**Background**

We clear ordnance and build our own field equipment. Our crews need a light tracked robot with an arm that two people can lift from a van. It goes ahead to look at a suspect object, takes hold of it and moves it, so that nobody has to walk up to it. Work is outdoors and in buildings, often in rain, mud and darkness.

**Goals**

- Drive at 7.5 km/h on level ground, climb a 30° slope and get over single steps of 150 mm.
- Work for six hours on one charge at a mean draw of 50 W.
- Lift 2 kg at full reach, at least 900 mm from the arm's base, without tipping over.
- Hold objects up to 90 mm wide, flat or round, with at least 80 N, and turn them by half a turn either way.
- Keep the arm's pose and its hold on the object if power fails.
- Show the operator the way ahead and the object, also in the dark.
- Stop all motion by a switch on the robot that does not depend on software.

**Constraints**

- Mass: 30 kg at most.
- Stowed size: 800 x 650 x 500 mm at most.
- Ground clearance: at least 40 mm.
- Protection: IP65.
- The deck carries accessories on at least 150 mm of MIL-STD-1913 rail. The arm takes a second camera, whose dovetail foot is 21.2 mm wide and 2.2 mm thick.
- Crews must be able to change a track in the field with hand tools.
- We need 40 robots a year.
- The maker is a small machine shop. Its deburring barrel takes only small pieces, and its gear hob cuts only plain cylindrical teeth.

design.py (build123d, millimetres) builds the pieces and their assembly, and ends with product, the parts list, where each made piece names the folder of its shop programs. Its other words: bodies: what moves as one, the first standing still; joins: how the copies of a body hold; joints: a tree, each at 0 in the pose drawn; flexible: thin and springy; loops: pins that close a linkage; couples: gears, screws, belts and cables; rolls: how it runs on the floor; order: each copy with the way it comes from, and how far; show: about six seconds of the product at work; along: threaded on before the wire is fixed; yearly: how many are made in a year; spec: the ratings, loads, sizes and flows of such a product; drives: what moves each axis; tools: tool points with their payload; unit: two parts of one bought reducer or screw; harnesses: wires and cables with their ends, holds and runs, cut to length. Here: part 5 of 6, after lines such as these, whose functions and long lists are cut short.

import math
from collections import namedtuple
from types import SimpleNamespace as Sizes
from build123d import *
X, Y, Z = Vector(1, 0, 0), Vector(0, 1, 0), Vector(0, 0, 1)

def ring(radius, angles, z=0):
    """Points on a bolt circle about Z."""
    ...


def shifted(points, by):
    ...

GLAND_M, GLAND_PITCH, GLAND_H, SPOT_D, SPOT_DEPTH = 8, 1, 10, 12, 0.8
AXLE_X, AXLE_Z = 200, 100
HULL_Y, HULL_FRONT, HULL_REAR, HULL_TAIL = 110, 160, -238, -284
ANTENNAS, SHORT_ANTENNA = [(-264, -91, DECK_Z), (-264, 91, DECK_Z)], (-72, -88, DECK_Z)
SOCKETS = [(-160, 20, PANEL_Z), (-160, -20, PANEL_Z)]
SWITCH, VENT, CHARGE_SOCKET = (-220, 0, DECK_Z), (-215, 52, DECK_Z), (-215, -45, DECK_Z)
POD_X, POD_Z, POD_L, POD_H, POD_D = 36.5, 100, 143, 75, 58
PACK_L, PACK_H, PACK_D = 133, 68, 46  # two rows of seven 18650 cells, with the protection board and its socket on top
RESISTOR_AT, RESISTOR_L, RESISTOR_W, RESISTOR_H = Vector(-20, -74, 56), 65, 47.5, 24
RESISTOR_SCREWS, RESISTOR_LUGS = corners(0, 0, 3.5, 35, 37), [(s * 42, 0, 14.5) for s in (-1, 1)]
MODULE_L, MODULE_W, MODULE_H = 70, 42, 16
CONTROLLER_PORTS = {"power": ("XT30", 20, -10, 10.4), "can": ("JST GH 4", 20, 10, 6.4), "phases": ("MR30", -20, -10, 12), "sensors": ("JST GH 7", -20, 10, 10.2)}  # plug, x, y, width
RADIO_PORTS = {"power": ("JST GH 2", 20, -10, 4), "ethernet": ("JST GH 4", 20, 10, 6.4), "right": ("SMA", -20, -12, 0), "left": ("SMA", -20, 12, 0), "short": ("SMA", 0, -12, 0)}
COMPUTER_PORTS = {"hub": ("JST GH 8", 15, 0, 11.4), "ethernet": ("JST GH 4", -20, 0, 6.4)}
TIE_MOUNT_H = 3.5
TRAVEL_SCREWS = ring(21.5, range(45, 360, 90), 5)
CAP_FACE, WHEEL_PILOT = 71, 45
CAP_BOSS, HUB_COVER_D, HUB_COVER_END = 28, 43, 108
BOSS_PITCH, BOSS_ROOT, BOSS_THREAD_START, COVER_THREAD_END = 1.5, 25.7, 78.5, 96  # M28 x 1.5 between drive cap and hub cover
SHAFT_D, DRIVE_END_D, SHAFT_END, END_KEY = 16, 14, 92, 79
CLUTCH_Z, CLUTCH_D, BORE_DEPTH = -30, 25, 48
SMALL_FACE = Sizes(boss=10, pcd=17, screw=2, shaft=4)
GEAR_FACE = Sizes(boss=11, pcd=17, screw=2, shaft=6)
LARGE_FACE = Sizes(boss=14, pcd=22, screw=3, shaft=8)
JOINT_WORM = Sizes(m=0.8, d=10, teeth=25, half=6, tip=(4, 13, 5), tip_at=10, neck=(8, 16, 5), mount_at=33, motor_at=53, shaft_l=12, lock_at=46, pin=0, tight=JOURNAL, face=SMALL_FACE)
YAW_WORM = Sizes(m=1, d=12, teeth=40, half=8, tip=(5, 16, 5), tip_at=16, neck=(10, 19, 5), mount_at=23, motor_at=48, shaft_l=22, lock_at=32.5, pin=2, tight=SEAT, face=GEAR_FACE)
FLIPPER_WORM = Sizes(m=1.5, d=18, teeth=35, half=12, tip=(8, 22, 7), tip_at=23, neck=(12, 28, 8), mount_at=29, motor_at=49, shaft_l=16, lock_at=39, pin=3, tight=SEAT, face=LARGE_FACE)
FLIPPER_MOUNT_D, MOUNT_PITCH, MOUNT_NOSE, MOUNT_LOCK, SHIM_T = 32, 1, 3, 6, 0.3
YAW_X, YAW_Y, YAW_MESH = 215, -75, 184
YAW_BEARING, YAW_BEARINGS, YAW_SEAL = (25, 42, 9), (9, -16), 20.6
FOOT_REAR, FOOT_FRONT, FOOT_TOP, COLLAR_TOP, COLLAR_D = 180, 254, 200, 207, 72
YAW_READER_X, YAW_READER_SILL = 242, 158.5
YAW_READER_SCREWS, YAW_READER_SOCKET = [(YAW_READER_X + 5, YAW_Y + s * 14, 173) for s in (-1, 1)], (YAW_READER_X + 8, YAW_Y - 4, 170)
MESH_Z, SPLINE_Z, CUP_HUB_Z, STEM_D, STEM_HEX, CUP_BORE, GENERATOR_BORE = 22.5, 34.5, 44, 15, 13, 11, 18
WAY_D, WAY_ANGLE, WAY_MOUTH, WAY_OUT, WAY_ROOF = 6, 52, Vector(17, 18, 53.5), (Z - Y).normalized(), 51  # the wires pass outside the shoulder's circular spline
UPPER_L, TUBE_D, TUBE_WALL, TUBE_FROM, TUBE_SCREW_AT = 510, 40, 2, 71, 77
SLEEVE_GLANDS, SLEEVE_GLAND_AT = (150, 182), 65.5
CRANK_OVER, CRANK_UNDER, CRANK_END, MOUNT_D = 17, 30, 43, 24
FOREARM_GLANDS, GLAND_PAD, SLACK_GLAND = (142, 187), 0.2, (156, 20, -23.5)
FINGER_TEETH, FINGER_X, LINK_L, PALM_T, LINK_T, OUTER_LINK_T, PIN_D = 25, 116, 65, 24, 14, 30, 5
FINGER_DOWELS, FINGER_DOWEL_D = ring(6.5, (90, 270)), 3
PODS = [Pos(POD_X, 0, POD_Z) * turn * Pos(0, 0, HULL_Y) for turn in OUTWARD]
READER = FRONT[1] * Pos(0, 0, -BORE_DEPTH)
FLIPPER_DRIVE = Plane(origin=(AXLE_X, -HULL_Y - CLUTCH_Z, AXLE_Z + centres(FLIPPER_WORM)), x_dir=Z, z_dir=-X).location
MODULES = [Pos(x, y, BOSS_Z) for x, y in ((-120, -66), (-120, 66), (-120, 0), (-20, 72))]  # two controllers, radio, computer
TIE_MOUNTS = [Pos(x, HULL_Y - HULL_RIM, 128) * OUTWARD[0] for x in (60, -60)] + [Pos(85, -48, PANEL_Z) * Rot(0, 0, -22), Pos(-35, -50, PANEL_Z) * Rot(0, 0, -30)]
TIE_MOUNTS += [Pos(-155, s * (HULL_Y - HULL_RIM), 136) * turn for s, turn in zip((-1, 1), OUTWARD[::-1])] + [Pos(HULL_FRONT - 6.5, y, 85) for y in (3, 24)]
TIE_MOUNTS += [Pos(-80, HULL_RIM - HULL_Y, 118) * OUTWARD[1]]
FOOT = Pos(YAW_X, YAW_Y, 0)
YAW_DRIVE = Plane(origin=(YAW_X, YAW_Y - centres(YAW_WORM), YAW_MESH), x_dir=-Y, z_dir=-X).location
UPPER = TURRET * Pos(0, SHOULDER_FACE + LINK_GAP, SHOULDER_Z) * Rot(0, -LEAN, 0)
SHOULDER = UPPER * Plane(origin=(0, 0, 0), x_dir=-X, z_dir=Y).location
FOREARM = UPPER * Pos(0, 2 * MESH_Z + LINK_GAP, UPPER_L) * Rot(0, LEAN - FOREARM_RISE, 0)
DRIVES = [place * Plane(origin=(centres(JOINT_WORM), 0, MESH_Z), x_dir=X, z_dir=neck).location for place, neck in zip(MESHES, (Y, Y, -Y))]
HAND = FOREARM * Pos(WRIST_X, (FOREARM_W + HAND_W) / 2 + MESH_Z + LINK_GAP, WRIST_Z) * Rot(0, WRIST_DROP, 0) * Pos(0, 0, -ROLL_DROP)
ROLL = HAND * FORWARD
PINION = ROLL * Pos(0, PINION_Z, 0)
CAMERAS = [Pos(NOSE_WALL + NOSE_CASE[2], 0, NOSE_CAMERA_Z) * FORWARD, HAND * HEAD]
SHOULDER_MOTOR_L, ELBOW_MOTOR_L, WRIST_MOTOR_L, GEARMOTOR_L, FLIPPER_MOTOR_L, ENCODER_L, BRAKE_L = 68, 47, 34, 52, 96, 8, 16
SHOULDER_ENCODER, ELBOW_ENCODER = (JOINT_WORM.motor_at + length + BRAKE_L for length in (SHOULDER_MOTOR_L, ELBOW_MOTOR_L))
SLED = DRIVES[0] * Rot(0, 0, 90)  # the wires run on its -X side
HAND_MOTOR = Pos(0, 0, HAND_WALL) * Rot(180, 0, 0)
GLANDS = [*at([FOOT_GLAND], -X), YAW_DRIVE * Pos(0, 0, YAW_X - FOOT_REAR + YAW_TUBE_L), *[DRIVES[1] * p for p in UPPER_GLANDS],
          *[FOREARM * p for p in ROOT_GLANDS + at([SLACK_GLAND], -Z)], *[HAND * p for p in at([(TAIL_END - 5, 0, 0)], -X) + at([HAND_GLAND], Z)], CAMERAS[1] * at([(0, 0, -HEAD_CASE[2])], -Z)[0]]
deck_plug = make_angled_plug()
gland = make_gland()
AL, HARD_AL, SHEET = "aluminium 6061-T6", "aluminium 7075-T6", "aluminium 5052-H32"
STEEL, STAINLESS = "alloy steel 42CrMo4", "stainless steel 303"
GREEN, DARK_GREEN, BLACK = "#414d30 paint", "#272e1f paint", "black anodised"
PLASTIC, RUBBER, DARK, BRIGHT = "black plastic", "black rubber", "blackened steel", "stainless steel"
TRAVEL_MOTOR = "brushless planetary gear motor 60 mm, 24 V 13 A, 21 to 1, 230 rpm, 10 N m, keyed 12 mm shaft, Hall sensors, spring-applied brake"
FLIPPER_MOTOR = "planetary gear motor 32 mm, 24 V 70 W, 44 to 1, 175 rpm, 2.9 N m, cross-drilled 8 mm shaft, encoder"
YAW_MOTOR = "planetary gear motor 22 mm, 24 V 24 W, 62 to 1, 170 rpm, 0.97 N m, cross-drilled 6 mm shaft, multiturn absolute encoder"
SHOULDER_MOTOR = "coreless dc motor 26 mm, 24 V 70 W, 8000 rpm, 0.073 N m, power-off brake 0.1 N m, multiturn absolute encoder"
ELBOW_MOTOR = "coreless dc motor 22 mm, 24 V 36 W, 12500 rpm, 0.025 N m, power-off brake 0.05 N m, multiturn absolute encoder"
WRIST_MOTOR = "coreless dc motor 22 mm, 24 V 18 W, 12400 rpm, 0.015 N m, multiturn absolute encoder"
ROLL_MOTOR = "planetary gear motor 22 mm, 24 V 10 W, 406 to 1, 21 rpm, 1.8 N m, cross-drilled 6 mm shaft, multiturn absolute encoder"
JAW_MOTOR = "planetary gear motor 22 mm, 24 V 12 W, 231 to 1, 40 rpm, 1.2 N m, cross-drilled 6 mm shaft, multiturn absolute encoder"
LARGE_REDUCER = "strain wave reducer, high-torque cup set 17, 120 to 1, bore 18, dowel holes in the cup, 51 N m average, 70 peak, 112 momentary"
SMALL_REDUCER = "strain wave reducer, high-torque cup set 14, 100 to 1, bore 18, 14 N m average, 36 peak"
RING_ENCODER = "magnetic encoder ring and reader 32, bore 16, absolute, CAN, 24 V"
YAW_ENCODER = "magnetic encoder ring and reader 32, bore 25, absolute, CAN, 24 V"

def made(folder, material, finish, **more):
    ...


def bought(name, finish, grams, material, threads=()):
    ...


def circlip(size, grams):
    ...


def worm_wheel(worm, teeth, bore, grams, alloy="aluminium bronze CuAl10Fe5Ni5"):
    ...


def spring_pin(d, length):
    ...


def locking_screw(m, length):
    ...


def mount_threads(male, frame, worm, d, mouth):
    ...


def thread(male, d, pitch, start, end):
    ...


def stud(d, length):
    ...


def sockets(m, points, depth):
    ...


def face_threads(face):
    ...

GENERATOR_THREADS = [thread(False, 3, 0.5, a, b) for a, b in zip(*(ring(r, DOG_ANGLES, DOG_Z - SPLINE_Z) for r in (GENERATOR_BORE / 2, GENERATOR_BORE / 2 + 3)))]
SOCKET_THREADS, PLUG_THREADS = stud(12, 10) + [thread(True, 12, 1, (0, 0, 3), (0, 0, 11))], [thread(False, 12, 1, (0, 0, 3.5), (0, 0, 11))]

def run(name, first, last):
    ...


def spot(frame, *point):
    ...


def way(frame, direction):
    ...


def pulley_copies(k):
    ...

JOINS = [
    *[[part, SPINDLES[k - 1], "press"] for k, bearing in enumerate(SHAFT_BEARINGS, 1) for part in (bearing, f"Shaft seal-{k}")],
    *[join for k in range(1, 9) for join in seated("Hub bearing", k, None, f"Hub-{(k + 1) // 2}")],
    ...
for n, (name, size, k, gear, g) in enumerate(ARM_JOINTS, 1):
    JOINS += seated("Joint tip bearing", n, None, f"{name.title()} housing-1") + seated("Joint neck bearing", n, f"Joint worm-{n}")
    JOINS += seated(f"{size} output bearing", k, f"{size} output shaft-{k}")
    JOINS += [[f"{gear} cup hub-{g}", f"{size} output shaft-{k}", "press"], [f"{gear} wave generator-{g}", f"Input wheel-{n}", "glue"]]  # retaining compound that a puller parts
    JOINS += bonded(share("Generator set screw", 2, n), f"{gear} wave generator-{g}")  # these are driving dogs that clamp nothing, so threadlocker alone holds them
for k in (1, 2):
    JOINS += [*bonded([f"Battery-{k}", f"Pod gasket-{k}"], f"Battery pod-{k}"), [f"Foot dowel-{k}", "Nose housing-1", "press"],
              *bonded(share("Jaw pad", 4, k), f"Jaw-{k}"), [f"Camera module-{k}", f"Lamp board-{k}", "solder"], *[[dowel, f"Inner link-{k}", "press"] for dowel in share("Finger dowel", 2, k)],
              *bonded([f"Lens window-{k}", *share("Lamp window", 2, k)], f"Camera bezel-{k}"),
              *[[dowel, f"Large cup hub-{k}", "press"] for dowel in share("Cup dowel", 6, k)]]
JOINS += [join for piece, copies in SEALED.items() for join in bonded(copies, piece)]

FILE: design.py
# Rails:  VBAT  25.2 V from two 7 Ah packs, 20 A each (F1, F2). They stay in the robot as one battery and are charged together
#               through the deck socket, 3 A (F8, and D2, which keeps its pins dead); a pack cuts off any charge over 6 A
#         VMOT  VBAT behind the high-side switches Q1 to Q6, which lose 3 W at 30 A into the hull's floor; at "stop" the switch frees their gates,
#               which cuts every drive and closes the brakes, and it also frees RUN, the travel controllers' enable
#         DUMP  VMOT (F10, 15 A) to the 1 ohm brake resistor, which Q7 switches in at 30.9 V and out at 30.0: up to 930 W that the packs refuse,
#               against 820 W from both travel motors at peak torque and full speed
#         TRAVEL1, TRAVEL2  VMOT, 13 A each, 29 A for seconds (F3, F4, 20 A);  +24V  VMOT, 4 A for flippers and yaw (F5, 5 A);  ARM  VMOT, 6 A (F7, 7.5 A)
#         LINK  what a driver board passes on, 2.1 A at most (its F1, 4 A);  CAM  0.1 A for the head camera (its F2, 0.5 A)
#         VAUX  VBAT, 2 A (F6), cut at "off";  SENSE  VAUX, 0.15 A for nose camera and flipper encoder (F9, 0.5 A)
#         +12V  2 A from VAUX, for computer and radio;  +3V3  0.5 A on each driver board, for its logic and encoders
# Loads at rated torque; the computer slows the travel while arm or flippers work, so that their sum stays under 30 A:
#         travel motors, 13 A: Travel controller-1 and -2, by "phases"; their Hall sensors and brakes by "sensors"
#         flipper (3 A) and yaw motor (1 A) with encoders: Driver board-1, by "Flipper motor", and by "Deck" and "Yaw cable"
#         shoulder (2.4 A) and elbow motor (1.4 A) with encoders and brakes: Driver board-2, fed by "Deck" and "Arm cable"
#         wrist motor (0.9 A) with encoder: Driver board-3, fed by "Elbow power" and "Elbow data"
#         roll (0.5 A) and jaw motor (0.6 A) with encoders: Driver board-4, fed by "Hand cable"
#         flipper and yaw shaft encoders, each behind its slip clutch: CAN, by "Flipper encoder" and by a branch of "Arm cable";
#         the bus ends in 120 ohms on the power board and on Driver board-4
#         cameras: the computer's video inputs, by "Nose camera" and "Head camera"; each switches its lamps on a command sent up its video pair
# The arm's socket is M12 Y-coded to IEC 61076-2-113: data pairs on pins 1 to 4 (0.5 A), power on pins 5 to 8 (6 A)

CAN, VIDEO = [("CANH", "yellow", 0.05), ("CANL", "green", 0.05)], [("VID_P", "white", 0.02), ("VID_N", "blue", 0.02)]
NOSE_VIDEO = [("NOSE_P", "grey", 0.02), ("NOSE_N", "violet", 0.02)]
DATA = CAN + VIDEO
PHASES = [("U", "yellow", 13), ("V", "green", 13), ("W", "blue", 13)]
HALLS = [("+5V", "red", 0.02), ("GND", "black", 0.02), ("H1", "yellow", 0.01), ("H2", "green", 0.01), ("H3", "blue", 0.01), ("BRAKE_P", "orange", 0.3), ("BRAKE_N", "brown", 0.3)]
ETHERNET = [("TX_P", "orange", 0.02), ("TX_N", "white", 0.02), ("RX_P", "green", 0.02), ("RX_N", "grey", 0.02)]
SWITCHED = [("STOP", "yellow", 0.01), ("GND", "black", 0.01), ("FUSED", "red", 1), ("VAUX", "orange", 1)]
LATE = {"fitted_in_place": True}


def feed(net, amps):
    return [(net, "red", amps), ("GND", "black", amps)]


def twin_feed(net, amps):
    """Two wires for each pole."""
    return [wire for wire in feed(net, amps / 2) for _ in range(2)]


def brake(channel):
    return [("+24V", "violet", 0.05), (f"{channel}_BRAKE", "grey", 0.05)]


def servo(channel, amps):
    return [(f"{channel}_M1", "orange", amps), (f"{channel}_M2", "brown", amps), *feed("+3V3", 0.03), (f"{channel}_CLK", "white", 0.01), (f"{channel}_DAT", "blue", 0.01)]


def wires(start, finish, size, nets, first=1, second=1):
    return [[net, f"{start}.{first + k}", f"{finish}.{second + k}", f"{size} {colour}", amps] for k, (net, colour, amps) in enumerate(nets)]


def cable(start, finish, kind, d, nets):
    return {"kind": kind, "d": d, "from": start, "to": finish, "cores": [[net, str(k), str(k), colour, amps] for k, (net, colour, amps) in enumerate(nets, 1)]}


def hub_plug(ref, **more):
    return {"board": "Power board-1", "ref": ref, "keyed": "label and length", **more}


def driver_plug(n, ref, **more):
    return {"board": f"Driver board-{n}", "ref": ref, "keyed": "label and length", **more}


def outlet(copy, by, frame, point, out, row=Y, **more):
    return {"on": copy, "by": by, "at": spot(frame, point), "out": way(frame, out), "row": way(frame, row), **more}


def port(copy, n, ports, name):
    by, x, y, _ = ports[name]
    return outlet(copy, by, MODULES[n - 1], (x, y, MODULE_H), Z, keyed="label and length")


def motor_lead(name, frame, x, z, **more):
    return outlet(f"{name} motor encoder-1", "lead", frame, (x, 0, z + ENCODER_L), Z, **more)


def station(frame, point, along, **more):
    return {"at": spot(frame, point), "along": way(frame, along), **more}


def gland(n):
    return station(GLANDS[n - 1], (0, 0, GLAND_H / 2), Z, by=f"Gland-{n}")


def jacket_end(n, body, depth=3):
    return station(GLANDS[n - 1], (0, 0, -depth), Z, by="strip", body=body)


def tie(n, d):
    return station(TIE_MOUNTS[n - 1], (0, 0, TIE_MOUNT_H + d / 2), X, tie=f"Tie mount-{n}")


def deck_plug(name, n, **more):
    return outlet(f"{name} socket-1", "M12 8", Pos(SOCKETS[n - 1]), (26, 0, 22), X, drawn=f"{name} plug-1", keyed="coding", **LATE, **more)


def led(frame, *points):
    return [spot(frame, p) for p in points]


def jumper(name, after, start, finish, size, nets, *via, cover="twisted", hold=None):
    """A harness of one run between two ends; "t" on its way is the hold."""
    return {"name": name, "after": after, "ends": {"a": start, "b": finish}, "holds": {"t": hold} if hold else {}, "runs": [{"via": ["a", *via, "b"], "cover": cover}], "wires": wires("a", "b", size, nets)}


def travel_harnesses(k):
    hand, s, controller = ("Right", "Left")[k - 1], 2 * k - 3, f"Travel controller-{k}"
    motor = Pos(-AXLE_X, 0, AXLE_Z) * Rot(0, -30, 0)  # its leads have slack for the tensioner's swing
    return [jumper(f"{hand} battery", "Module screw-1", outlet(f"Battery-{k}", "XT30", PODS[k - 1], (0, 0, POD_D - 4 - PACK_D), -Z, X, keyed="length"), hub_plug(f"J{k}"), "AWG16 silicone", feed(f"PACK{k}", 15)[::-1],
                   175, [POD_X, s * 88, POD_Z], [5, s * 55, 105], [20, s * 30, 112]),
            jumper(f"{hand} travel power", "Module screw-1", hub_plug(f"J{k + 2}"), port(controller, k, CONTROLLER_PORTS, "power"), "AWG16 silicone", feed(f"TRAVEL{k}", 13)[::-1], (105, 95)[k - 1]),
            jumper(f"{hand} travel CAN", "Module screw-1", hub_plug(f"J{k + 4}"), port(controller, k, CONTROLLER_PORTS, "can"), "AWG26 PTFE", CAN + [("GND", "black", 0.05), ("RUN", "white", 0.01)], (75, 95)[k - 1]),
            jumper(f"{hand} phases", "Module screw-1", port(controller, k, CONTROLLER_PORTS, "phases"), outlet(f"Travel motor-{k}", "lead", motor, (30, s * 45 - 10, 0), X), "AWG16 silicone", PHASES, 80, cover="bonded"),
            jumper(f"{hand} sensors", "Module screw-1", port(controller, k, CONTROLLER_PORTS, "sensors"), outlet(f"Travel motor-{k}", "lead", motor, (30, s * 45 + 10, 0), X), "AWG26 PTFE", HALLS, 85)]


def antenna_lead(name, copy, point, *via, hold=None):
    return {"name": f"{name.title()} antenna", "after": "Lid seal-1", "ends": {"a": outlet(copy, "lead", Pos(point), (0, 0, -8), -Z), "b": port("Radio-1", 3, RADIO_PORTS, name)},
            "holds": {"t": hold} if hold else {}, "runs": [["a", *via, "b"]], "cables": [{"kind": "coax RG178", "d": 1.8, "from": "a", "to": "b", "amps": 0.2}]}


def elbow_loop(name, k, size, kind, nets, lengths):
    """Up the tube, out of the upper sleeve, over the elbow and into the forearm's root."""
    arc = [(x, 38 - 10 * (k - 1) + max(a - 40, 0) * 0.34, UPPER_L + z) for a in range(-35, FOREARM_GLANDS[k - 1] - 15, 38) for x, z, _ in ring(62, [a])]
    inside = ring(15, [SLEEVE_GLANDS[k - 1]], 130) + ring(13, [SLEEVE_GLANDS[k - 1]], SLEEVE_GLAND_AT + 14)
    return {"name": name, "after": "Elbow screw-1",
            "ends": {"a": driver_plug(2, f"J{k + 2}", after="Shoulder screw-1"), "b": driver_plug(3, f"J{k}", **LATE), "s1": jacket_end(k + 2, "upper arm", 8), "s2": jacket_end(k + 4, "forearm")},
            "holds": {"g1": gland(k + 2), "g2": gland(k + 4)},
            "runs": [{"via": ["a", lengths[0], *led(SLED, (-11, 4.5, 272 - 12 * k), (-12, 2, 287)), *led(DRIVES[1], *inside), "s1"], "cover": "twisted"},
                     ["s1", 13, "g1", lengths[1], *led(UPPER, *arc), "g2", 8, "s2"], ["s2", lengths[2], *led(FOREARM, (30, 28, 10 - 9 * k)), "b"]],
            "wires": wires("a", "s1", size, nets) + wires("s2", "b", size, [(net.replace("LINK", "LINK>+24V"), *rest) for net, *rest in nets]), "cables": [cable("s1", "s2", kind, 4.4, nets)]}


HARNESSES = [
    *travel_harnesses(1), *travel_harnesses(2),
    {"name": "Brake resistor", "after": "Module screw-1",
     "ends": {"a": hub_plug("J16"), **{name: outlet("Brake resistor-1", "solder", Pos(RESISTOR_AT), lug, Z) for name, lug in zip(("rear", "front"), RESISTOR_LUGS)}},
     "runs": [["a", 90, "rear"], ["a", 115, "front"]],
     "wires": [["SINK", "a.1", "rear.1", "AWG16 silicone blue", 10], ["DUMP", "a.2", "front.1", "AWG16 silicone red", 10]]},
    jumper("Computer", "Module screw-1", hub_plug("J11"), port("Computer-1", 4, COMPUTER_PORTS, "hub"), "AWG26 PTFE", feed("+12V", 0.5) + DATA + NOSE_VIDEO, 60),
    jumper("Radio power", "Module screw-1", hub_plug("J12"), port("Radio-1", 3, RADIO_PORTS, "power"), "AWG26 PTFE", feed("+12V", 0.5), 65),
    jumper("Ethernet", "Module screw-1", port("Computer-1", 4, COMPUTER_PORTS, "ethernet"), port("Radio-1", 3, RADIO_PORTS, "ethernet"), "AWG26 PTFE", ETHERNET, 115),
    jumper("Driver power", "Driver screw-1", hub_plug("J7"), driver_plug(1, "J1"), "AWG22 PTFE", twin_feed("+24V", 4), 60),
    jumper("Driver data", "Driver screw-1", hub_plug("J8"), driver_plug(1, "J2"), "AWG26 PTFE", DATA, 60),
    jumper("Flipper motor", "Driver screw-1", driver_plug(1, "J5"), motor_lead("Flipper", FLIPPER_DRIVE, 0, FLIPPER_WORM.motor_at + FLIPPER_MOTOR_L), "AWG22 PTFE", servo("A", 3), 160, (85, -40, 118), (30, -60, 134)),
    jumper("Flipper encoder", "Driver screw-1", hub_plug("J9"), outlet("Flipper encoder reader-1", "lead", READER, (-23, 0, 0), -Z), "AWG26 PTFE", feed("SENSE", 0.05) + CAN, 115, "t", 55, [176, 44, 100], hold=tie(8, 2.1)),
    jumper("Nose camera", "Driver screw-1", hub_plug("J10"), {"board": "Lamp board-1", "ref": "J1"}, "AWG28 PTFE", feed("SENSE>CAM", 0.1) + [("NOSE_P>VID_P", "grey", 0.02), ("NOSE_N>VID_N", "violet", 0.02)],
           115, "t", 135, *led(CAMERAS[0], (0, 0, -60), (0, 0, -42), (8, 3, -27), (17, 6, -15), (15, 1, -3.2)), hold=tie(7, 1.9)),
    jumper("Stop switch", "Lid seal-1", hub_plug("J13"), outlet("Stop switch-1", "lead", Pos(SWITCH), (8, 0, -14), X), "AWG24 PTFE", SWITCHED, 220, [-80, -35, 120], [-150, -5, 125]),
    jumper("Charger", "Lid seal-1", hub_plug("J15"), outlet("Charge socket-1", "lead", Pos(CHARGE_SOCKET), (6, 0, -7), X), "AWG22 PTFE", feed("CHARGE", 3), 170, [15, -62, 108], "t", 175, [-150, -65, 140], hold=tie(9, 2.3)),
    antenna_lead("right", "Antenna-1", ANTENNAS[0], 140, [-215, -70, 138], "t", 135, hold=tie(5, 1.8)),
    antenna_lead("left", "Antenna-2", ANTENNAS[1], 140, [-215, 70, 138], "t", 135, hold=tie(6, 1.8)),
    antenna_lead("short", "Short antenna-1", SHORT_ANTENNA, 150, [-55, -60, 120], [-95, -25, 125]),
    {"name": "Deck", "after": "Lid seal-1",
     "ends": {"power": hub_plug("J14"), "data": driver_plug(1, "J4"), "motor": driver_plug(1, "J6"),
              **{name: outlet(copy, "lead", Pos(point), (0, 0, -10), -Z) for name, copy, point in zip(("arm", "yaw"), ("Deck socket-1", "Yaw socket-1"), SOCKETS)}},
     "holds": {"t1": tie(1, 4), "t2": tie(2, 4)},
     "runs": [{"via": ["power", 215, [-70, -20, 115], [-135, 8, 108], "arm"], "cover": "twisted"}, {"via": ["data", 105, "t1"], "cover": "twisted"}, ["motor", 100, "t1"], {"via": ["t1", 122, "t2"], "cover": "ties"},
              {"via": ["t2", 165, [-135, 55, 110], "arm"], "cover": "twisted"}, ["t2", 185, [-120, 30, 112], "yaw"]],
     "wires": wires("power", "arm", "AWG22 PTFE", twin_feed("ARM", 6), second=5) + wires("data", "arm", "AWG28 PTFE", DATA) + wires("motor", "yaw", "AWG24 PTFE", servo("B", 1))},
    {"name": "Yaw cable", "after": "Foot screw-1", "ends": {"a": deck_plug("Yaw", 2), "b": motor_lead("Yaw", YAW_DRIVE, 0, YAW_WORM.motor_at + GEARMOTOR_L)}, "holds": {"t": tie(4, 4.6), "g": gland(2)},
     "runs": [["a", 110, "t", 132, "g", 28, "b"]], "cables": [cable("a", "b", "6x0.14 screened cable", 4.6, servo("B", 1))]},
    # up the yaw shaft, through the shoulder's stem, back under its cap and along its motor; the yaw encoder's leads are spliced in where the jacket ends
    {"name": "Arm cable", "after": "Shoulder screw-1",
     "ends": {"a": deck_plug("Deck", 1, amps=6), "s": jacket_end(1, "hull"), "power": driver_plug(2, "J1", **LATE), "data": driver_plug(2, "J2", **LATE),
              "encoder": outlet("Yaw encoder reader-1", "JST PA 4", Pos(), YAW_READER_SOCKET, Y, Z, **LATE)},
     "holds": {"t": tie(3, 5), "g": gland(1), "way": station(SHOULDER, WAY_MOUTH - WAY_OUT * 9, -WAY_OUT, by="glue", on="Shoulder housing-1"),
               "brake": station(SLED, (-15.3, 0, SHOULDER_ENCODER - 5), Z, by="tape", on="Shoulder motor brake-1"),
               "sill": station(FOOT, (30, 7, YAW_READER_SILL + 1.5), X, by="glue", on="Arm foot-1")},
     "runs": [["a", 245, [-70, 10, 200], "t", 97, "g", 8, "s"],
              ["s", 269, *led(FOOT, (-10, 0, 161.5), (0, 0, 175), (0, 0, 248)), *led(SHOULDER, (0, 0, -14), (0, 0, 58), *ring(13, [WAY_ANGLE], 67.5), *ring(25.5, [WAY_ANGLE], 57)), "way"],
              {"via": ["way", 113, *led(SLED, (-15.5, 0, 42), (-15.5, 0, 80)), "brake"], "cover": "braid"}, ["brake", 45, "power"], ["brake", 61, "data"],
              ["s", 63, *led(FOOT, (-10, 4.5, 160), (2, 10, 159.3)), "sill", 37, *led(FOOT, (36, 11, 160.3), (36, 17, 163.5), (36, 12, 167.5)), "encoder"]],
     "cables": [cable("a", "s", "8x0.08 screened hybrid cable", 5, DATA + [(net, f"{colour} 0.34 mm2", amps) for net, colour, amps in twin_feed("ARM", 6)])],
     "wires": wires("s", "power", "AWG22 PTFE", twin_feed("ARM>+24V", 6), first=5) + wires("s", "data", "AWG28 PTFE", DATA)
              + wires("s", "encoder", "AWG22 PTFE", feed("ARM", 0.05), first=6) + wires("s", "encoder", "AWG28 PTFE", CAN, second=3)},

    jumper("Shoulder motor", "Driver screw-4", driver_plug(2, "J5"), motor_lead("Shoulder", SLED, -8, SHOULDER_ENCODER), "AWG24 PTFE", servo("A", 2.4) + brake("A"), 37),
    # coiled in the tube, so that its plug pulls out 90 past the upper sleeve
    jumper("Elbow motor", "Shoulder screw-1", driver_plug(2, "J6"), outlet("Elbow motor encoder-1", "JST PH 8", DRIVES[1], (0, 0, ELBOW_ENCODER + ENCODER_L), Z),
           "AWG24 PTFE", servo("B", 1.4) + brake("B"), 315, *led(SLED, (-11, -4, 259), *[p for k in range(19) for p in ring(12, [240 + 60 * k], 280 + 4.5 * k)])),
    elbow_loop("Elbow power", 1, "AWG24 PTFE", "4x0.25 robot cable", twin_feed("LINK", 2.1), (221, 288, 80)),
    elbow_loop("Elbow data", 2, "AWG28 PTFE", "4x0.08 twisted pair robot cable", DATA, (234, 345, 98)),
    jumper("Wrist motor", "Driver screw-7", driver_plug(3, "J6"), motor_lead("Wrist", DRIVES[2], -6, JOINT_WORM.motor_at + WRIST_MOTOR_L), "AWG26 PTFE", servo("B", 0.9), 75),
    {"name": "Hand cable", "after": "Carrier screw-1",
     "ends": {"p1": driver_plug(3, "J3", **LATE), "d1": driver_plug(3, "J4", **LATE), "s1": jacket_end(7, "forearm"), "s2": jacket_end(8, "hand"), "p2": driver_plug(4, "J3", **LATE), "d2": driver_plug(4, "J4", **LATE)},
     "holds": {"g1": gland(7), "g2": {**gland(8), "after": "@tail cap"}},
     "runs": [["p1", 40, "s1"], ["d1", 55, "s1"], ["s1", 8, "g1", 395, *led(FOREARM, (125, 20, -64), (60, 26, -68), (10, 50, -30), (6, 66, 20)), "g2", 8, "s2"], ["s2", 35, "p2"], ["s2", 50, *led(HAND, (-172, 0, 10)), "d2"]],
     "cables": [cable("s1", "s2", "8x0.14 twisted pair robot cable", 4.9, twin_feed("LINK", 1.2) + DATA)],
     "wires": [wire for k in "12" for wire in wires("p" + k, "s" + k, "AWG26 PTFE", twin_feed("LINK", 1.2)) + wires("d" + k, "s" + k, "AWG26 PTFE", DATA, second=5)]},
    jumper("Jaw motor", "Carrier screw-1", driver_plug(4, "J5"), motor_lead("Jaw", ROLL * Pos(3, 6, 0) * HAND_MOTOR, 0, GEARMOTOR_L), "AWG26 PTFE", servo("A", 0.6), 55),
    jumper("Roll motor", "Carrier screw-1", driver_plug(4, "J6"), motor_lead("Roll", PINION * HAND_MOTOR, 0, GEARMOTOR_L), "AWG26 PTFE", servo("B", 0.5), 140, *led(HAND, (-140, -1, 11), (-62, -2, 9), (-51, -1, 17))),
    {"name": "Head camera", "after": "Carrier screw-1",
     "ends": {"a": driver_plug(4, "J7", **LATE), "s1": jacket_end(9, "hand"), "s2": jacket_end(10, "hand", 8), "b": {"board": "Lamp board-2", "ref": "J1", **LATE}},
     "holds": {"g1": gland(9), "g2": gland(10)},
     "runs": [["a", 112, *led(HAND, (-100, -6, 8), (-68, -6, 6), (-52, 5, 8), (-49, 9, 25)), "s1"], ["s1", 8, "g1", 115, *led(HAND, (-20, 5, 84)), "g2", 13, "s2"],
              ["s2", 70, *led(CAMERAS[1], (17, 6, -20), (15, 1, -3.2)), "b"]],
     "cables": [cable("s1", "s2", "4x0.08 twisted pair cable", 4, feed("CAM", 0.1) + VIDEO)],
     "wires": [wire for ends in (("a", "s1"), ("s2", "b")) for wire in wires(*ends, "AWG28 PTFE", feed("CAM", 0.1) + VIDEO)]},
]

product = {
    "name": "Light tracked EOD robot with arm",
    "yearly": 40,
    "pieces": {
        "Hull tub": made("hull_tub", AL, GREEN),
        "Deck lid": made("deck_lid", AL, GREEN),
        "Switch plate": made("switch_plate", SHEET, BLACK),
        "Switch plate screw": {"bought": "ISO7380 M3x6", "finish": BRIGHT},
        "Lid seal": bought("closed-cell EPDM foam sealing cord 2.5 mm, endless", RUBBER, 4, "foam"),
        "Lid screw": {"bought": "ISO7380 M3x8", "finish": DARK},
        "Nose housing": made("nose_housing", AL, BLACK, threads=mount_threads(False, FLIPPER_DRIVE, FLIPPER_WORM, FLIPPER_MOUNT_D, AXLE_X - HULL_FRONT)),
        "Nose screw": {"bought": "ISO4762 M5x20", "finish": DARK},
        "Deck rail": made("deck_rail", "aluminium 6063-T6", BLACK),
        "Rail screw": {"bought": "ISO7380 M4x8", "finish": DARK},
        "Battery pod": made("battery_pod", "PA12", GREEN),
        "Pod gasket": made("pod_gasket", "foam", "black foam"),
        "Pod screw": {"bought": "ISO4762 M4x10", "finish": DARK},
        "Battery": bought("lithium-ion pack 7S2P, 25.2 V 7 Ah, 20 A, 40 A for 10 s, with protection board that cuts charging over 6 A, thermistor and XT30 socket", "blue plastic", 720, "PVC"),
        "Track guide": made("track_guide", SHEET, GREEN),
        "Guide screw": {"bought": "ISO7380 M4x8", "finish": DARK},
        "Wear strip": made("wear_strip", "acetal (POM)", PLASTIC),
        "Strip screw": {"bought": "ISO10642 M3x10", "finish": DARK},
        "Strip nut": {"bought": "ISO10511 M3", "finish": DARK},
        "Antenna": bought("whip antenna 270 mm, M12 base with coax lead", PLASTIC, 60, "TPU", stud(12, 8)),
        "Short antenna": bought("whip antenna 208 mm, M12 base with coax lead", PLASTIC, 45, "TPU", stud(12, 8)),
        "Deck socket": bought("sealed hybrid panel socket M12, Y-coded, 4 pins of 6 A and 4 of 0.5 A, with leads", "nickel", 14, "brass", SOCKET_THREADS),
        "Yaw socket": bought("sealed panel socket M12, A-coded, 8 pins, 30 V 2 A, with leads", "nickel", 14, "brass", SOCKET_THREADS),
        "Charge socket": bought("sealed panel socket M12, T-coded, 63 V 12 A, with leads", "nickel", 14, "brass", SOCKET_THREADS),
        "Charge socket cap": bought("sealing screw cap M12 x 1", PLASTIC, 2, "PA6", PLUG_THREADS),
        "Deck plug": bought("sealed angled hybrid cable plug M12, Y-coded, 4 pins of 6 A and 4 of 0.5 A", PLASTIC, 18, "PA6", PLUG_THREADS),
        "Yaw plug": bought("sealed angled cable plug M12, A-coded, 8 pins, 30 V 2 A", PLASTIC, 18, "PA6", PLUG_THREADS),
        "Stop switch": bought("sealed rotary switch, two poles, off - stop - run, 36 V 2 A, with leads", PLASTIC, 16, "PA6", stud(16, 18)),
        "Vent": bought("membrane vent plug M12 x 1", PLASTIC, 3, "PA6", stud(12, 7)),
        "Power board": made("power_board", "FR4", "green"),
        "Power board screw": {"bought": "ISO7380 M3x8", "finish": DARK},
        "Driver board": made("driver_board", "FR4", "green"),
        "Driver screw": {"bought": "ISO4762 M2x6", "finish": DARK},
        "Carrier screw": {"bought": "TAPPING 2.2x6.5"},
        "Board carrier": made("board_carrier", "PA12", PLASTIC),
        "Driver sled": made("driver_sled", AL, BLACK),
        "Sled screw": {"bought": "ISO4762 M2x10", "finish": DARK},
        "Thermal pad": bought("self-adhesive thermal gap pad 6 x 6 x 1, 6 W/mK", "grey rubber", 0.1, "silicone"),
        "Power thermal pad": bought("self-adhesive thermal gap pad 12 x 45 x 1, 6 W/mK, insulating", "grey rubber", 1.5, "silicone"),
        "Brake resistor": bought("aluminium-housed wirewound resistor 1 ohm, 100 W, 1 kW for 1 s", "gold anodised", 115, "aluminium"),
        "Resistor screw": {"bought": "ISO4762 M4x8", "finish": DARK},
        "Travel controller": bought("brushless servo controller 10 to 36 V, 15 A, 30 A peak, CAN, enable input, brake output", BLACK, 70, "aluminium"),
        "Radio": bought("digital radio module, three antenna ports, Ethernet, 12 V 6 W", "aluminium", 80, "aluminium"),
        "Computer": bought("embedded computer with inertial unit, CAN and two video inputs, 12 V 6 W", "aluminium", 75, "aluminium"),
        "Tie mount": bought("adhesive cable tie mount 13 x 13", PLASTIC, 0.3, "PA6"),
        "Grommet": bought("open grommet for a 20 mm hole in a 2.5 mm wall", RUBBER, 2, "rubber EPDM"),
        "Module screw": {"bought": "ISO7380 M3x8", "finish": DARK},
        "Spindle": made("spindle", HARD_AL, BLACK),
        "Rear spindle": made("rear_spindle", HARD_AL, BLACK),
        "Spindle screw": {"bought": "ISO4762 M4x10", "finish": DARK},
        "Spindle O-ring": {"bought": "ORING 61.5x1.5"},
        "Tensioner washer": bought("thick washer DIN 7349 M4, 4.3 x 12 x 1.6", DARK, 1.2, "steel"),
        "Tensioner bolt": {"bought": "ISO4017 M4x12", "finish": DARK},
        "Rear spindle O-ring": {"bought": "ORING 63.5x1.5"},
        "Flipper wheel bush": bought("flanged composite bush 16 x 18 x 12, flange 24", "bronze", 6, "steel"),
        "Needle bearing": bought("drawn cup needle bearing HK1612, 16 x 22 x 12", "steel", 12, "bearing steel"),
        "Flipper bush": bought("dry-running polymer bush 16 x 22 x 12", "grey plastic", 3, "acetal (POM)"),
        "Shaft seal": bought("rotary shaft seal 16 x 22 x 4, nbr", RUBBER, 2, "rubber NBR"),
        "Hub bearing inner": bought("sealed thin section bearing 30 x 42 x 7, radial, 2.9 kN", "steel", 10, "bearing steel"),
        "Hub bearing outer": bought("sealed thin section bearing 30 x 42 x 7, radial, 2.9 kN", "steel", 14, "bearing steel"),
        "Hub circlip": circlip("30 x 1.5, groove 28.6 x 1.6", 3.2),
        "Hub": made("hub", AL, BLACK),
        "Drive cap": made("drive_cap", HARD_AL, BLACK, threads=[thread(True, CAP_BOSS, BOSS_PITCH, (0, 0, BOSS_THREAD_START), (0, 0, SHAFT_END))]),
        "Pilot cap": made("pilot_cap", HARD_AL, BLACK),
        "Hub cover": made("hub_cover", "acetal (POM)", "#272e1f plastic", threads=[thread(False, CAP_BOSS, BOSS_PITCH, (0, 0, CAP_FACE + 3.5), (0, 0, COVER_THREAD_END))]),
        "Hub cap screw": {"bought": "ISO10642 M3x10", "finish": DARK},
        "Travel motor": bought(TRAVEL_MOTOR, "steel", 820, "steel", sockets(4, shifted(TRAVEL_SCREWS, -Z * 6), -Z * 8)),
        "Travel motor shaft": bought(TRAVEL_MOTOR, "steel", 18, "steel"),
        "Travel brake": bought(TRAVEL_MOTOR, DARK, 110, "steel"),
        "Travel motor screw": {"bought": "ISO4762 M4x12", "finish": DARK},
        "Drive shaft": made("drive_shaft", "case-hardening steel 16MnCr5", DARK),
        "Travel motor key": bought("parallel key DIN 6885 A 4 x 4 x 22", "steel", 2.7, "steel C45"),
        "Drive key": bought("parallel key DIN 6885 A 5 x 5 x 20", "steel", 4, "steel C45"),
        "Shaft washer": bought("extra large washer ISO 7094 M5", DARK, 3.6, "steel"),
        "Shaft screw": {"bought": "ISO4762 M5x12", "finish": DARK},
        "Pulley": made("pulley", "PA12", PLASTIC),
        "Pulley screw": {"bought": "ISO7380 M4x10", "finish": BRIGHT},
        "Pulley flange": made("pulley_flange", "acetal (POM)", PLASTIC),
        "Pulley flange screw": {"bought": "TAPPING 2.9x9.5"},
        "Track": bought("endless timing belt 45 T10 1320, polyurethane with steel cords, 28 welded cleats", "#8f8068 rubber", 430, "TPU"),
        "Rim": made("rim", "acetal (POM)", PLASTIC),
        "Wheel washer": {"bought": "ISO7089 M5", "finish": DARK},
        "Wheel screw": {"bought": "ISO4762 M5x20", "finish": DARK},
        "Tyre insert": made("tyre_insert", "foam", "grey foam"),
        "Tyre": made("tyre", "rubber NR", RUBBER),
        "Bead ring": made("bead_ring", SHEET, BLACK),
        "Bead screw": {"bought": "ISO7380 M3x10", "finish": BRIGHT},
        "Flipper shaft": made("flipper_shaft", HARD_AL, "dark grey anodised"),
        "Flipper key": bought("parallel key DIN 6885 A 5 x 5 x 20", "steel", 4, "steel C45"),
        "Clutch key": bought("parallel key DIN 6885 A 5 x 5 x 20", "steel", 4, "steel C45"),
        "Clutch hub": made("clutch_hub", STEEL, DARK, threads=[thread(True, CLUTCH_D, 1.5, (0, 0, -13), (0, 0, -5))]),
        "Flipper wheel": worm_wheel(FLIPPER_WORM, FLIPPER_WORM.teeth, CLUTCH_D, 175),
        "Pressure ring": made("pressure_ring", "wear steel 450 HB", "steel"),
        "Disc spring": bought("disc spring DIN 2093 A 50, 50 x 25.4 x 3, 4.1 high free, 12 kN", DARK, 34, "spring steel"),
        "Ring nut": bought("self-locking slotted nut M25 x 1.5", "steel", 28, "steel", [thread(False, CLUTCH_D, 1.5, (0, 0, 0), (0, 0, 7))]),
        "Flipper encoder ring": bought(RING_ENCODER, DARK, 35, "steel"),
        "Flipper encoder reader": bought(RING_ENCODER, PLASTIC, 8, "PA6"),
        "Reader screw": {"bought": "ISO4762 M3x8", "finish": DARK},
        "Flipper hub": made("flipper_hub", HARD_AL, BLACK),
        "Flipper": made("flipper", AL, GREEN),
        "Flipper screw": {"bought": "ISO7380 M5x12", "finish": BRIGHT},
        "Roller axle": made("roller_axle", STAINLESS, BRIGHT),
        "Axle washer": bought("large washer ISO 7093 M6", BRIGHT, 3, "stainless steel"),
        "Axle screw": {"bought": "ISO7380 M6x20", "finish": BRIGHT},
        "Roller core": made("roller_core", "acetal (POM)", PLASTIC),
        "Roller tyre": made("roller_tyre", "rubber NR", RUBBER),
        "Flipper worm": made("flipper_worm", STEEL, "steel"),
        "Flipper tip bearing inner": bought("angular contact ball bearing 708 A, 8 x 22 x 7, 3.3 kN", "steel", 5, "bearing steel"),
        "Flipper tip bearing outer": bought("angular contact ball bearing 708 A, 8 x 22 x 7, 3.3 kN", "steel", 7, "bearing steel"),
        "Flipper neck bearing inner": bought("angular contact ball bearing 7001 A, 12 x 28 x 8, 5.8 kN", "steel", 9, "bearing steel"),
        "Flipper neck bearing outer": bought("angular contact ball bearing 7001 A, 12 x 28 x 8, 5.8 kN", "steel", 12, "bearing steel"),
        "Flipper motor mount": made("flipper_motor_mount", AL, "aluminium", threads=mount_threads(True, Pos(), FLIPPER_WORM, FLIPPER_MOUNT_D, AXLE_X - HULL_FRONT)),
        "Flipper mount screw": locking_screw(4, 12),
        "Flipper worm pin": spring_pin(FLIPPER_WORM.pin, 12),
        "Flipper motor": bought(FLIPPER_MOTOR, "steel", 410, "steel", face_threads(LARGE_FACE)),
        "Flipper motor shaft": bought(FLIPPER_MOTOR, "steel", 8, "steel"),
        "Flipper motor encoder": bought(FLIPPER_MOTOR, PLASTIC, 8, "PBT"),
        "Flipper motor screw": {"bought": "ISO4762 M3x16", "finish": DARK},
        "Arm foot": made("arm_foot", AL, GREEN, threads=mount_threads(False, YAW_DRIVE, YAW_WORM, MOUNT_D, YAW_X - FOOT_REAR)),
        "Foot screw": {"bought": "ISO4762 M6x20", "finish": DARK},
        "Apron screw": {"bought": "ISO7380 M4x16", "finish": BRIGHT},
        "Foot dowel": {"bought": "ISO2338 5x12"},
        "Foot cover": made("foot_cover", SHEET, GREEN),
        "Foot cover screw": {"bought": "ISO7380 M3x8", "finish": BRIGHT},
        "Yaw encoder ring": bought(YAW_ENCODER, DARK, 5, "steel"),
        "Yaw encoder reader": bought(YAW_ENCODER, PLASTIC, 7, "PA6"),
        "Yaw reader screw": {"bought": "ISO4762 M3x10", "finish": DARK},
        "Yaw collar": made("yaw_collar", HARD_AL, GREEN),
        "Collar screw": {"bought": "ISO4762 M3x8", "finish": DARK},
        "Yaw shaft": made("yaw_shaft", HARD_AL, BLACK),
        "Yaw O-ring": {"bought": "ORING 26.4x1.5"},
        "Yaw bearing inner": {"bought": "BEARING 6905"},
        "Yaw bearing outer": {"bought": "BEARING 6905"},
        "Yaw tolerance ring": {**bought("torque-limiting tolerance ring 25 x 10, slips at 30 N m", BRIGHT, 2, "stainless spring steel 301"), "flexible": True},
        "Yaw stop pin": {"bought": "ISO2338 4x8"},
        "Yaw wheel": worm_wheel(YAW_WORM, YAW_WORM.teeth, YAW_BEARING[0], 75),
        "Yaw circlip": circlip("25 x 1.2, groove 23.9 x 1.3", 1.8),
        "Worm": made("worm", STEEL, "steel"),
        "Worm tip bearing inner": bought("sealed angular contact ball bearing 725 A, 5 x 16 x 5, 1.6 kN", "steel", 2, "bearing steel"),
        "Worm tip bearing outer": bought("sealed angular contact ball bearing 725 A, 5 x 16 x 5, 1.6 kN", "steel", 3, "bearing steel"),
        "Worm neck bearing inner": bought("sealed angular contact ball bearing 71800 A, 10 x 19 x 5, 1.8 kN", "steel", 2, "bearing steel"),
        "Worm neck bearing outer": bought("sealed angular contact ball bearing 71800 A, 10 x 19 x 5, 1.8 kN", "steel", 3, "bearing steel"),
        "Yaw motor mount": made("yaw_motor_mount", AL, "aluminium", threads=mount_threads(True, Pos(), YAW_WORM, MOUNT_D, YAW_X - FOOT_REAR)),
        "Yaw mount screw": locking_screw(3, 4),
        "Yaw motor": bought(YAW_MOTOR, "steel", 100, "steel", face_threads(GEAR_FACE)),
        "Yaw motor shaft": bought(YAW_MOTOR, "steel", 6, "steel"),
        "Yaw motor encoder": bought(YAW_MOTOR, PLASTIC, 8, "PBT"),
        "Yaw motor screw": {"bought": "ISO4762 M2x16", "finish": DARK},
        "Yaw motor tube": made("yaw_motor_tube", AL, GREEN),
        "Yaw tube screw": {"bought": "ISO10642 M3x8", "finish": DARK},
        "Pedestal": made("pedestal", HARD_AL, GREEN),
        "Pedestal screw": {"bought": "ISO4762 M4x12", "finish": DARK},
        "Shoulder screw": {"bought": "ISO4762 M4x8", "finish": DARK},
        "Shoulder housing": made("shoulder_housing", HARD_AL, GREEN),
        "Elbow housing": made("elbow_housing", HARD_AL, GREEN),
        "Wrist housing": made("wrist_housing", HARD_AL, DARK_GREEN),
        "Large output shaft": made("large_output_shaft", STEEL, DARK),
        "Large shaft O-ring": {"bought": "ORING 29.8x1"},
        "Large retainer": made("large_retainer", HARD_AL, BLACK),
        "Large retainer screw": {"bought": "ISO7380 M2.5x6", "finish": DARK},
        "Large output bearing inner": bought("crossed roller bearing 25 x 41 x 8, split outer ring, 3.83 kN", "steel", 20, "bearing steel"),
        "Large output bearing outer": bought("crossed roller bearing 25 x 41 x 8, split outer ring, 3.83 kN", "steel", 30, "bearing steel"),
        "Large circlip": circlip("25 x 1.2, groove 23.9 x 1.3", 1.8),
        "Large circular spline": bought(LARGE_REDUCER, "grey steel", 75, "cast iron"),
        "Large flexspline": bought(LARGE_REDUCER, "bright steel", 30, "alloy steel"),
        "Large wave generator": bought(LARGE_REDUCER, "bright steel", 45, "bearing steel", GENERATOR_THREADS),
        "Large cup hub": made("large_cup_hub", STEEL, "steel"),
        "Large cup screw": {"bought": "ISO7380 M5x10", "finish": DARK},  # class 12.9
        "Cup dowel": bought("hardened dowel pin 3 m6 x 8, steel, ISO 8734", "steel", 0.44, "bearing steel"),
        "Large cap O-ring": {"bought": "ORING 58.4x1"},
        "Large cap screw": {"bought": "ISO7380 M2.5x6", "finish": DARK},
        "Small output shaft": made("small_output_shaft", STEEL, DARK),
        "Small shaft O-ring": {"bought": "ORING 24.8x1"},
        "Small retainer": made("small_retainer", HARD_AL, BLACK),
        "Small retainer screw": {"bought": "ISO7380 M2.5x6", "finish": DARK},
        "Small output bearing inner": bought("crossed roller bearing 20 x 36 x 8, split outer ring, 3.1 kN", "steel", 16, "bearing steel"),
        "Small output bearing outer": bought("crossed roller bearing 20 x 36 x 8, split outer ring, 3.1 kN", "steel", 24, "bearing steel"),
        "Small circlip": circlip("20 x 1.2, groove 19 x 1.3", 1.3),
        "Small circular spline": bought(SMALL_REDUCER, "grey steel", 45, "cast iron"),
        "Small flexspline": bought(SMALL_REDUCER, "bright steel", 18, "alloy steel"),
        "Small wave generator": bought(SMALL_REDUCER, "bright steel", 27, "bearing steel", GENERATOR_THREADS),
        "Small cup hub": made("small_cup_hub", STEEL, "steel"),
        "Small cup screw": {"bought": "ISO7380 M3x8", "finish": DARK},
        "Small cap O-ring": {"bought": "ORING 48.4x1"},
        "Small cap screw": {"bought": "ISO7380 M2.5x8", "finish": DARK},
        "Shoulder cap": made("shoulder_cap", AL, GREEN),
        "Elbow cap": made("elbow_cap", AL, GREEN),
        "Wrist cap": made("wrist_cap", AL, "black paint"),
        "Shoulder spline screw": {"bought": "ISO4762 M3x10", "finish": DARK},
        "Elbow spline screw": {"bought": "ISO4762 M3x10", "finish": DARK},
        "Wrist spline screw": {"bought": "ISO4762 M3x10", "finish": DARK},
        "Input wheel": worm_wheel(JOINT_WORM, JOINT_WORM.teeth, STEM_D, 24, "with hub, tin bronze CuSn12Ni2"),
        "Generator set screw": {"bought": "ISO4026 M3x4", "finish": DARK},
        "Joint worm": made("joint_worm", STEEL, "steel"),
        "Joint tip bearing inner": {"bought": "BEARING 624"},
        "Joint tip bearing outer": {"bought": "BEARING 624"},
        "Joint neck bearing inner": {"bought": "BEARING 688"},
        "Joint neck bearing outer": {"bought": "BEARING 688"},
        "Joint worm set screw": {"bought": "ISO4026 M3x3", "finish": DARK},
        "Worm pin": spring_pin(YAW_WORM.pin, 10),
        "Jaw shim": bought("shim ring 15 x 19, picked from 0.1 to 0.5", "steel", 0.3, "steel"),
        "Shoulder motor": bought(SHOULDER_MOTOR, "steel", 195, "steel", face_threads(SMALL_FACE)),
        "Shoulder motor shaft": bought(SHOULDER_MOTOR, "steel", 1.7, "steel"),
        "Shoulder motor brake": bought(SHOULDER_MOTOR, DARK, 40, "steel"),
        "Shoulder motor encoder": bought(SHOULDER_MOTOR, PLASTIC, 8, "PBT"),
        "Elbow motor": bought(ELBOW_MOTOR, "steel", 95, "steel", face_threads(SMALL_FACE)),
        "Elbow motor shaft": bought(ELBOW_MOTOR, "steel", 1.7, "steel"),
        "Elbow motor brake": bought(ELBOW_MOTOR, DARK, 28, "steel"),
        "Elbow motor encoder": bought(ELBOW_MOTOR, PLASTIC, 8, "PBT"),
        "Wrist motor": bought(WRIST_MOTOR, "steel", 66, "steel", face_threads(SMALL_FACE)),
        "Wrist motor shaft": bought(WRIST_MOTOR, "steel", 1.7, "steel"),
        "Wrist motor encoder": bought(WRIST_MOTOR, PLASTIC, 8, "PBT"),
        "Joint motor screw": {"bought": "ISO4762 M2x16", "finish": DARK},
        "Arm motor mount": made("arm_motor_mount", HARD_AL, "aluminium"),
        "Lower sleeve": made("lower_sleeve", AL, GREEN),
        "Upper sleeve": made("upper_sleeve", AL, GREEN),
        "Neck screw": {"bought": "ISO10642 M4x10", "finish": DARK},
        "Sleeve screw": {"bought": "ISO10642 M4x10", "finish": DARK},
        "Upper tube": made("upper_tube", AL, GREEN),
        "Tube screw": {"bought": "ISO10642 M3x8", "finish": DARK},
        "Forearm": made("forearm", AL, GREEN),
        "Elbow screw": {"bought": "ISO4762 M3x8", "finish": DARK},
        "Forearm cover": made("forearm_cover", SHEET, GREEN),
        "Forearm cover screw": {"bought": "ISO7380 M2.5x6", "finish": DARK},
        "Wrist motor mount": made("wrist_motor_mount", HARD_AL, "aluminium"),
        "Crank screw": {"bought": "ISO10642 M3x12", "finish": DARK},
        "Accessory shoe": made("accessory_shoe", AL, BLACK),
        "Shoe screw": {"bought": "ISO7380 M4x12", "finish": DARK},
        "Shoe washer": bought("extra large washer ISO 7094 M5", DARK, 3.6, "steel"),
        "Wing screw": bought("wing screw M5 x 8", PLASTIC, 4, "PA6", [thread(True, 5, 0.8, (0, 0, 0), (0, 0, -8))]),
        "Wrist body": made("wrist_body", AL, BLACK),
        "Wrist screw": {"bought": "ISO7380 M3x8", "finish": DARK},
        "Wrist cover": made("wrist_cover", SHEET, BLACK),
        "Wrist cover screw": {"bought": "ISO7380 M2.5x6", "finish": DARK},
        "Tail tube": made("tail_tube", AL, BLACK),
        "Tail screw": {"bought": "ISO10642 M3x8", "finish": DARK},
        "Tail cap": made("tail_cap", AL, BLACK),
        "Tail cap screw": {"bought": "ISO7380 M2.5x6", "finish": DARK},
        "Roll motor": bought(ROLL_MOTOR, "steel", 105, "steel", face_threads(GEAR_FACE)),
        "Roll motor shaft": bought(ROLL_MOTOR, "steel", 6, "steel"),
        "Roll motor encoder": bought(ROLL_MOTOR, PLASTIC, 8, "PBT"),
        "Jaw motor": bought(JAW_MOTOR, "steel", 100, "steel", face_threads(GEAR_FACE)),
        "Jaw motor shaft": bought(JAW_MOTOR, "steel", 6, "steel"),
        "Jaw motor encoder": bought(JAW_MOTOR, PLASTIC, 8, "PBT"),
        "Hand motor screw": {"bought": "ISO4762 M2x6", "finish": DARK},
        "Roll pinion": made("roll_pinion", STEEL, "steel"),
        "Pinion pin": spring_pin(YAW_WORM.pin, 12),
        "Pinion bush": bought("PTFE-lined wrapped bush 8 x 10 x 6", "bronze", 1.2, "bronze"),
        "Jaw rod": made("jaw_rod", STEEL, "steel"),
        "Rod pin": spring_pin(YAW_WORM.pin, 10),
        "Roll spindle": made("roll_spindle", HARD_AL, "dark grey anodised"),
        "Roll bearing inner": {"bought": "BEARING 6804"},
        "Roll bearing outer": {"bought": "BEARING 6804"},
        "Roll O-ring": {"bought": "ORING 18.8x1"},
        "Roll case": made("roll_case", AL, BLACK),
        "Case screw": {"bought": "ISO4762 M3x25", "finish": DARK},
        "Bracket screw": {"bought": "ISO4762 M3x30", "finish": DARK},
        "Palm": made("palm", HARD_AL, BLACK),
        "Palm screw": {"bought": "ISO10642 M3x8", "finish": DARK},
        "Finger wheel": worm_wheel(YAW_WORM, FINGER_TEETH, PIN_D, 29),
        "Inner link": made("inner_link", HARD_AL, BLACK),
        "Finger dowel": spring_pin(FINGER_DOWEL_D, LINK_T),
        "Outer link": made("outer_link", HARD_AL, BLACK),
        "Jaw": made("jaw", HARD_AL, BLACK),
        "Jaw pad": made("jaw_pad", "rubber NBR", "grey rubber"),
        "Short pin": made("short_pin", STAINLESS, BRIGHT),
        "Long pin": made("long_pin", STAINLESS, BRIGHT),
        "Short pin clip": {"bought": "DIN6799 4"},
        "Long pin clip": {"bought": "DIN6799 4"},
        "Camera bracket": made("camera_bracket", AL, BLACK),
        "Head camera case": made("head_camera_case", AL, BLACK),
        "Head screw": {"bought": "ISO4762 M3x8", "finish": DARK},
        "Nose camera case": made("nose_camera_case", AL, GREEN),
        "Nose camera screw": {"bought": "ISO4762 M4x12", "finish": DARK},
        "Lamp board": made("lamp_board", "FR4", "black"),
        "Lamp board screw": {"bought": "ISO4762 M2x6", "finish": DARK},
        "Camera module": bought("solder-down day and night camera module with lens and a lamp output commanded over its video pair, 5 to 36 V 0.6 W", PLASTIC, 8, "PC"),
        "Camera bezel": made("camera_bezel", AL, BLACK),
        "Lens window": bought("glass window 26 x 2", "clear", 3, "glass"),
        "Lamp window": bought("glass window 19 x 2", "clear", 1.5, "glass"),
        "Bezel screw": {"bought": "ISO4762 M2x8", "finish": BRIGHT},
        "Gland": bought("brass cable gland M8 x 1 with its seal ring, for 3 to 5 mm", DARK, 4, "brass", stud(GLAND_M, 3)),
    },
    "bodies": {
        "hull": ["Hull tub-1"],
        "upper arm": ["Driver board-2", *run("Driver screw", 4, 6), "Driver sled-1", *run("Sled screw", 1, 2), *run("Thermal pad", 3, 4),
            "Shoulder motor brake-1", "Elbow motor brake-1", "Shoulder housing-1", "Elbow housing-1", "Large retainer-1",
            *run("Large retainer screw", 1, 4), "Large output bearing outer-1", *run("Large circular spline", 1, 2), *run("Large cap O-ring", 1, 2),
            *run("Large cap screw", 1, 6), "Small retainer-1", *run("Small retainer screw", 1, 4), "Small output bearing outer-1", "Shoulder cap-1", "Elbow cap-1",
            *run("Shoulder spline screw", 1, 9), *run("Elbow spline screw", 1, 9), *run("Joint tip bearing outer", 1, 2), *run("Joint neck bearing outer", 1, 2),
            "Shoulder motor-1", "Shoulder motor encoder-1", "Elbow motor-1", "Elbow motor encoder-1", *run("Joint motor screw", 1, 8), *run("Arm motor mount", 1, 2),
            "Lower sleeve-1", "Upper sleeve-1", *run("Neck screw", 1, 6), *run("Sleeve screw", 1, 6), "Upper tube-1", *run("Tube screw", 1, 8), *run("Gland", 3, 4)],
        "forearm": ["Driver board-3", *run("Driver screw", 7, 9), "Wrist housing-1", "Large flexspline-2", "Large cup hub-2", *run("Large cup screw", 7, 12), *run("Cup dowel", 7, 12),
            "Small output shaft-1", "Small shaft O-ring-1", "Small retainer-2", *run("Small retainer screw", 5, 8), "Small output bearing inner-1",
            "Small output bearing outer-2", "Small circlip-1", "Small circular spline-1", "Small cap O-ring-1", *run("Small cap screw", 1, 3), "Wrist cap-1",
            *run("Wrist spline screw", 1, 6), "Joint tip bearing outer-3", "Joint neck bearing outer-3", "Wrist motor-1", "Wrist motor encoder-1",
            *run("Joint motor screw", 9, 12), "Forearm-1", *run("Elbow screw", 1, 8), "Forearm cover-1", *run("Forearm cover screw", 1, 6), "Wrist motor mount-1",
            *run("Crank screw", 1, 4), "Accessory shoe-1", *run("Shoe screw", 1, 2), "Shoe washer-1", "Wing screw-1", *run("Gland", 5, 7)],
        "hand": ["Driver board-4", *run("Carrier screw", 1, 3), "Board carrier-1", "Pinion bush-1", "Small output shaft-2", "Small shaft O-ring-2", "Small output bearing inner-2",
            "Small circlip-2", "Small flexspline-1", "Small cup hub-1", *run("Small cup screw", 1, 6), "Wrist body-1", *run("Wrist screw", 1, 6), "Wrist cover-1",
            *run("Wrist cover screw", 1, 4), "Tail tube-1", *run("Tail screw", 1, 2), "Tail cap-1", *run("Tail cap screw", 1, 2), "Roll motor-1", "Roll motor encoder-1",
            "Jaw motor-1", "Jaw motor encoder-1", *run("Hand motor screw", 1, 8), *run("Roll bearing outer", 1, 2), "Roll case-1", *run("Case screw", 1, 2),
            *run("Bracket screw", 1, 2), "Camera bracket-1", "Head camera case-1", *run("Head screw", 1, 2), "Lamp board-2", *run("Lamp board screw", 3, 4),
            "Camera module-2", "Camera bezel-2", "Lens window-2", *run("Lamp window", 3, 4), *run("Bezel screw", 5, 8), *run("Gland", 8, 10)],
        "rear right wheel": [*run("Hub bearing outer", 1, 2), "Hub-1", "Drive cap-1", "Hub cover-1", *run("Hub cap screw", 1, 3), "Travel motor shaft-1", "Drive shaft-1", "Travel motor key-1",
            "Drive key-1", "Shaft washer-1", "Shaft screw-1", *pulley_copies(1), "Rim-1", *run("Wheel washer", 1, 3), *run("Wheel screw", 1, 3),
            "Tyre insert-1", "Tyre-1", "Bead ring-1", *run("Bead screw", 1, 8)],
        "rear left wheel": [*run("Hub bearing outer", 3, 4), "Hub-2", "Drive cap-2", "Hub cover-2", *run("Hub cap screw", 4, 6), "Travel motor shaft-2", "Drive shaft-2", "Travel motor key-2",
            "Drive key-2", "Shaft washer-2", "Shaft screw-2", *pulley_copies(2), "Rim-2", *run("Wheel washer", 4, 6), *run("Wheel screw", 4, 6),
            "Tyre insert-2", "Tyre-2", "Bead ring-2", *run("Bead screw", 9, 16)],
        "front right wheel": [*run("Hub bearing outer", 5, 6), "Hub-3", "Pilot cap-1", *run("Hub cap screw", 7, 9), *pulley_copies(3), "Rim-3",
            *run("Wheel washer", 7, 9), *run("Wheel screw", 7, 9), "Tyre insert-3", "Tyre-3", "Bead ring-3", *run("Bead screw", 17, 24)],
        "front left wheel": [*run("Hub bearing outer", 7, 8), "Hub-4", "Pilot cap-2", *run("Hub cap screw", 10, 12), *pulley_copies(4), "Rim-4",
            *run("Wheel washer", 10, 12), *run("Wheel screw", 10, 12), "Tyre insert-4", "Tyre-4", "Bead ring-4", *run("Bead screw", 25, 32)],
        "flippers": [*run("Shaft washer", 3, 4), *run("Shaft screw", 3, 4), "Flipper shaft-1", *run("Flipper key", 1, 2), "Clutch key-1", "Clutch hub-1",
            "Flipper wheel-1", "Pressure ring-1", "Disc spring-1", "Ring nut-1", "Flipper encoder ring-1", *run("Flipper hub", 1, 2),
            *run("Flipper", 1, 2), *run("Flipper screw", 1, 12), *run("Roller axle", 1, 2), *run("Axle washer", 1, 2), *run("Axle screw", 1, 2)],
        "right roller": ["Roller core-1", "Roller tyre-1"],
        "left roller": ["Roller core-2", "Roller tyre-2"],
        "flipper worm": ["Flipper worm-1", "Flipper tip bearing inner-1", "Flipper neck bearing inner-1", "Flipper motor shaft-1", "Flipper worm pin-1"],
        "turret": ["Yaw shaft-1", "Yaw O-ring-1", *run("Yaw bearing inner", 1, 2), "Yaw tolerance ring-1", "Yaw stop pin-1", "Yaw wheel-1", "Yaw circlip-1", "Pedestal-1", *run("Pedestal screw", 1, 4),
            *run("Shoulder screw", 1, 6), "Large output shaft-1", "Large shaft O-ring-1", "Large output bearing inner-1", "Large circlip-1", "Large flexspline-1",
            "Large cup hub-1", *run("Large cup screw", 1, 6), *run("Cup dowel", 1, 6), "Yaw encoder ring-1"],
        "yaw worm": ["Worm-1", "Worm tip bearing inner-1", "Worm neck bearing inner-1", "Yaw motor shaft-1", "Worm pin-1"],
        "jaw worm": ["Worm-2", "Worm tip bearing inner-2", "Worm neck bearing inner-2", "Worm pin-2", "Jaw motor shaft-1", "Jaw rod-1", "Rod pin-1"],
        "palm": ["Worm tip bearing outer-2", "Worm neck bearing outer-2", "Jaw shim-1", "Roll spindle-1", *run("Roll bearing inner", 1, 2), "Roll O-ring-1", "Palm-1",
            *run("Palm screw", 1, 2), *run("Short pin", 1, 2), *run("Long pin", 1, 2), *run("Short pin clip", 1, 2), *run("Long pin clip", 1, 2)],
        "shoulder input": ["Large wave generator-1", "Input wheel-1", *run("Generator set screw", 1, 2)],
        "elbow input": ["Large wave generator-2", "Input wheel-2", *run("Generator set screw", 3, 4)],
        "wrist input": ["Small wave generator-1", "Input wheel-3", *run("Generator set screw", 5, 6)],
        "shoulder worm": ["Joint worm-1", "Joint tip bearing inner-1", "Joint neck bearing inner-1", "Joint worm set screw-1", "Shoulder motor shaft-1"],
        "elbow worm": ["Joint worm-2", "Joint tip bearing inner-2", "Joint neck bearing inner-2", "Joint worm set screw-2", "Elbow motor shaft-1"],
        "wrist worm": ["Joint worm-3", "Joint tip bearing inner-3", "Joint neck bearing inner-3", "Joint worm set screw-3", "Wrist motor shaft-1"],
        "roll pinion": ["Roll motor shaft-1", "Roll pinion-1", "Pinion pin-1"],
        "left link": ["Finger wheel-1", "Inner link-1", *run("Finger dowel", 1, 2)],
        "right link": ["Finger wheel-2", "Inner link-2", *run("Finger dowel", 3, 4)],
        "left outer link": ["Outer link-1"],
        "right outer link": ["Outer link-2"],
        "left jaw": ["Jaw-1", *run("Jaw pad", 1, 4), "Short pin-3", "Long pin-3", "Short pin clip-3", "Long pin clip-3"],
        "right jaw": ["Jaw-2", *run("Jaw pad", 5, 8), "Short pin-4", "Long pin-4", "Short pin clip-4", "Long pin clip-4"],
    },
    "joins": JOINS,
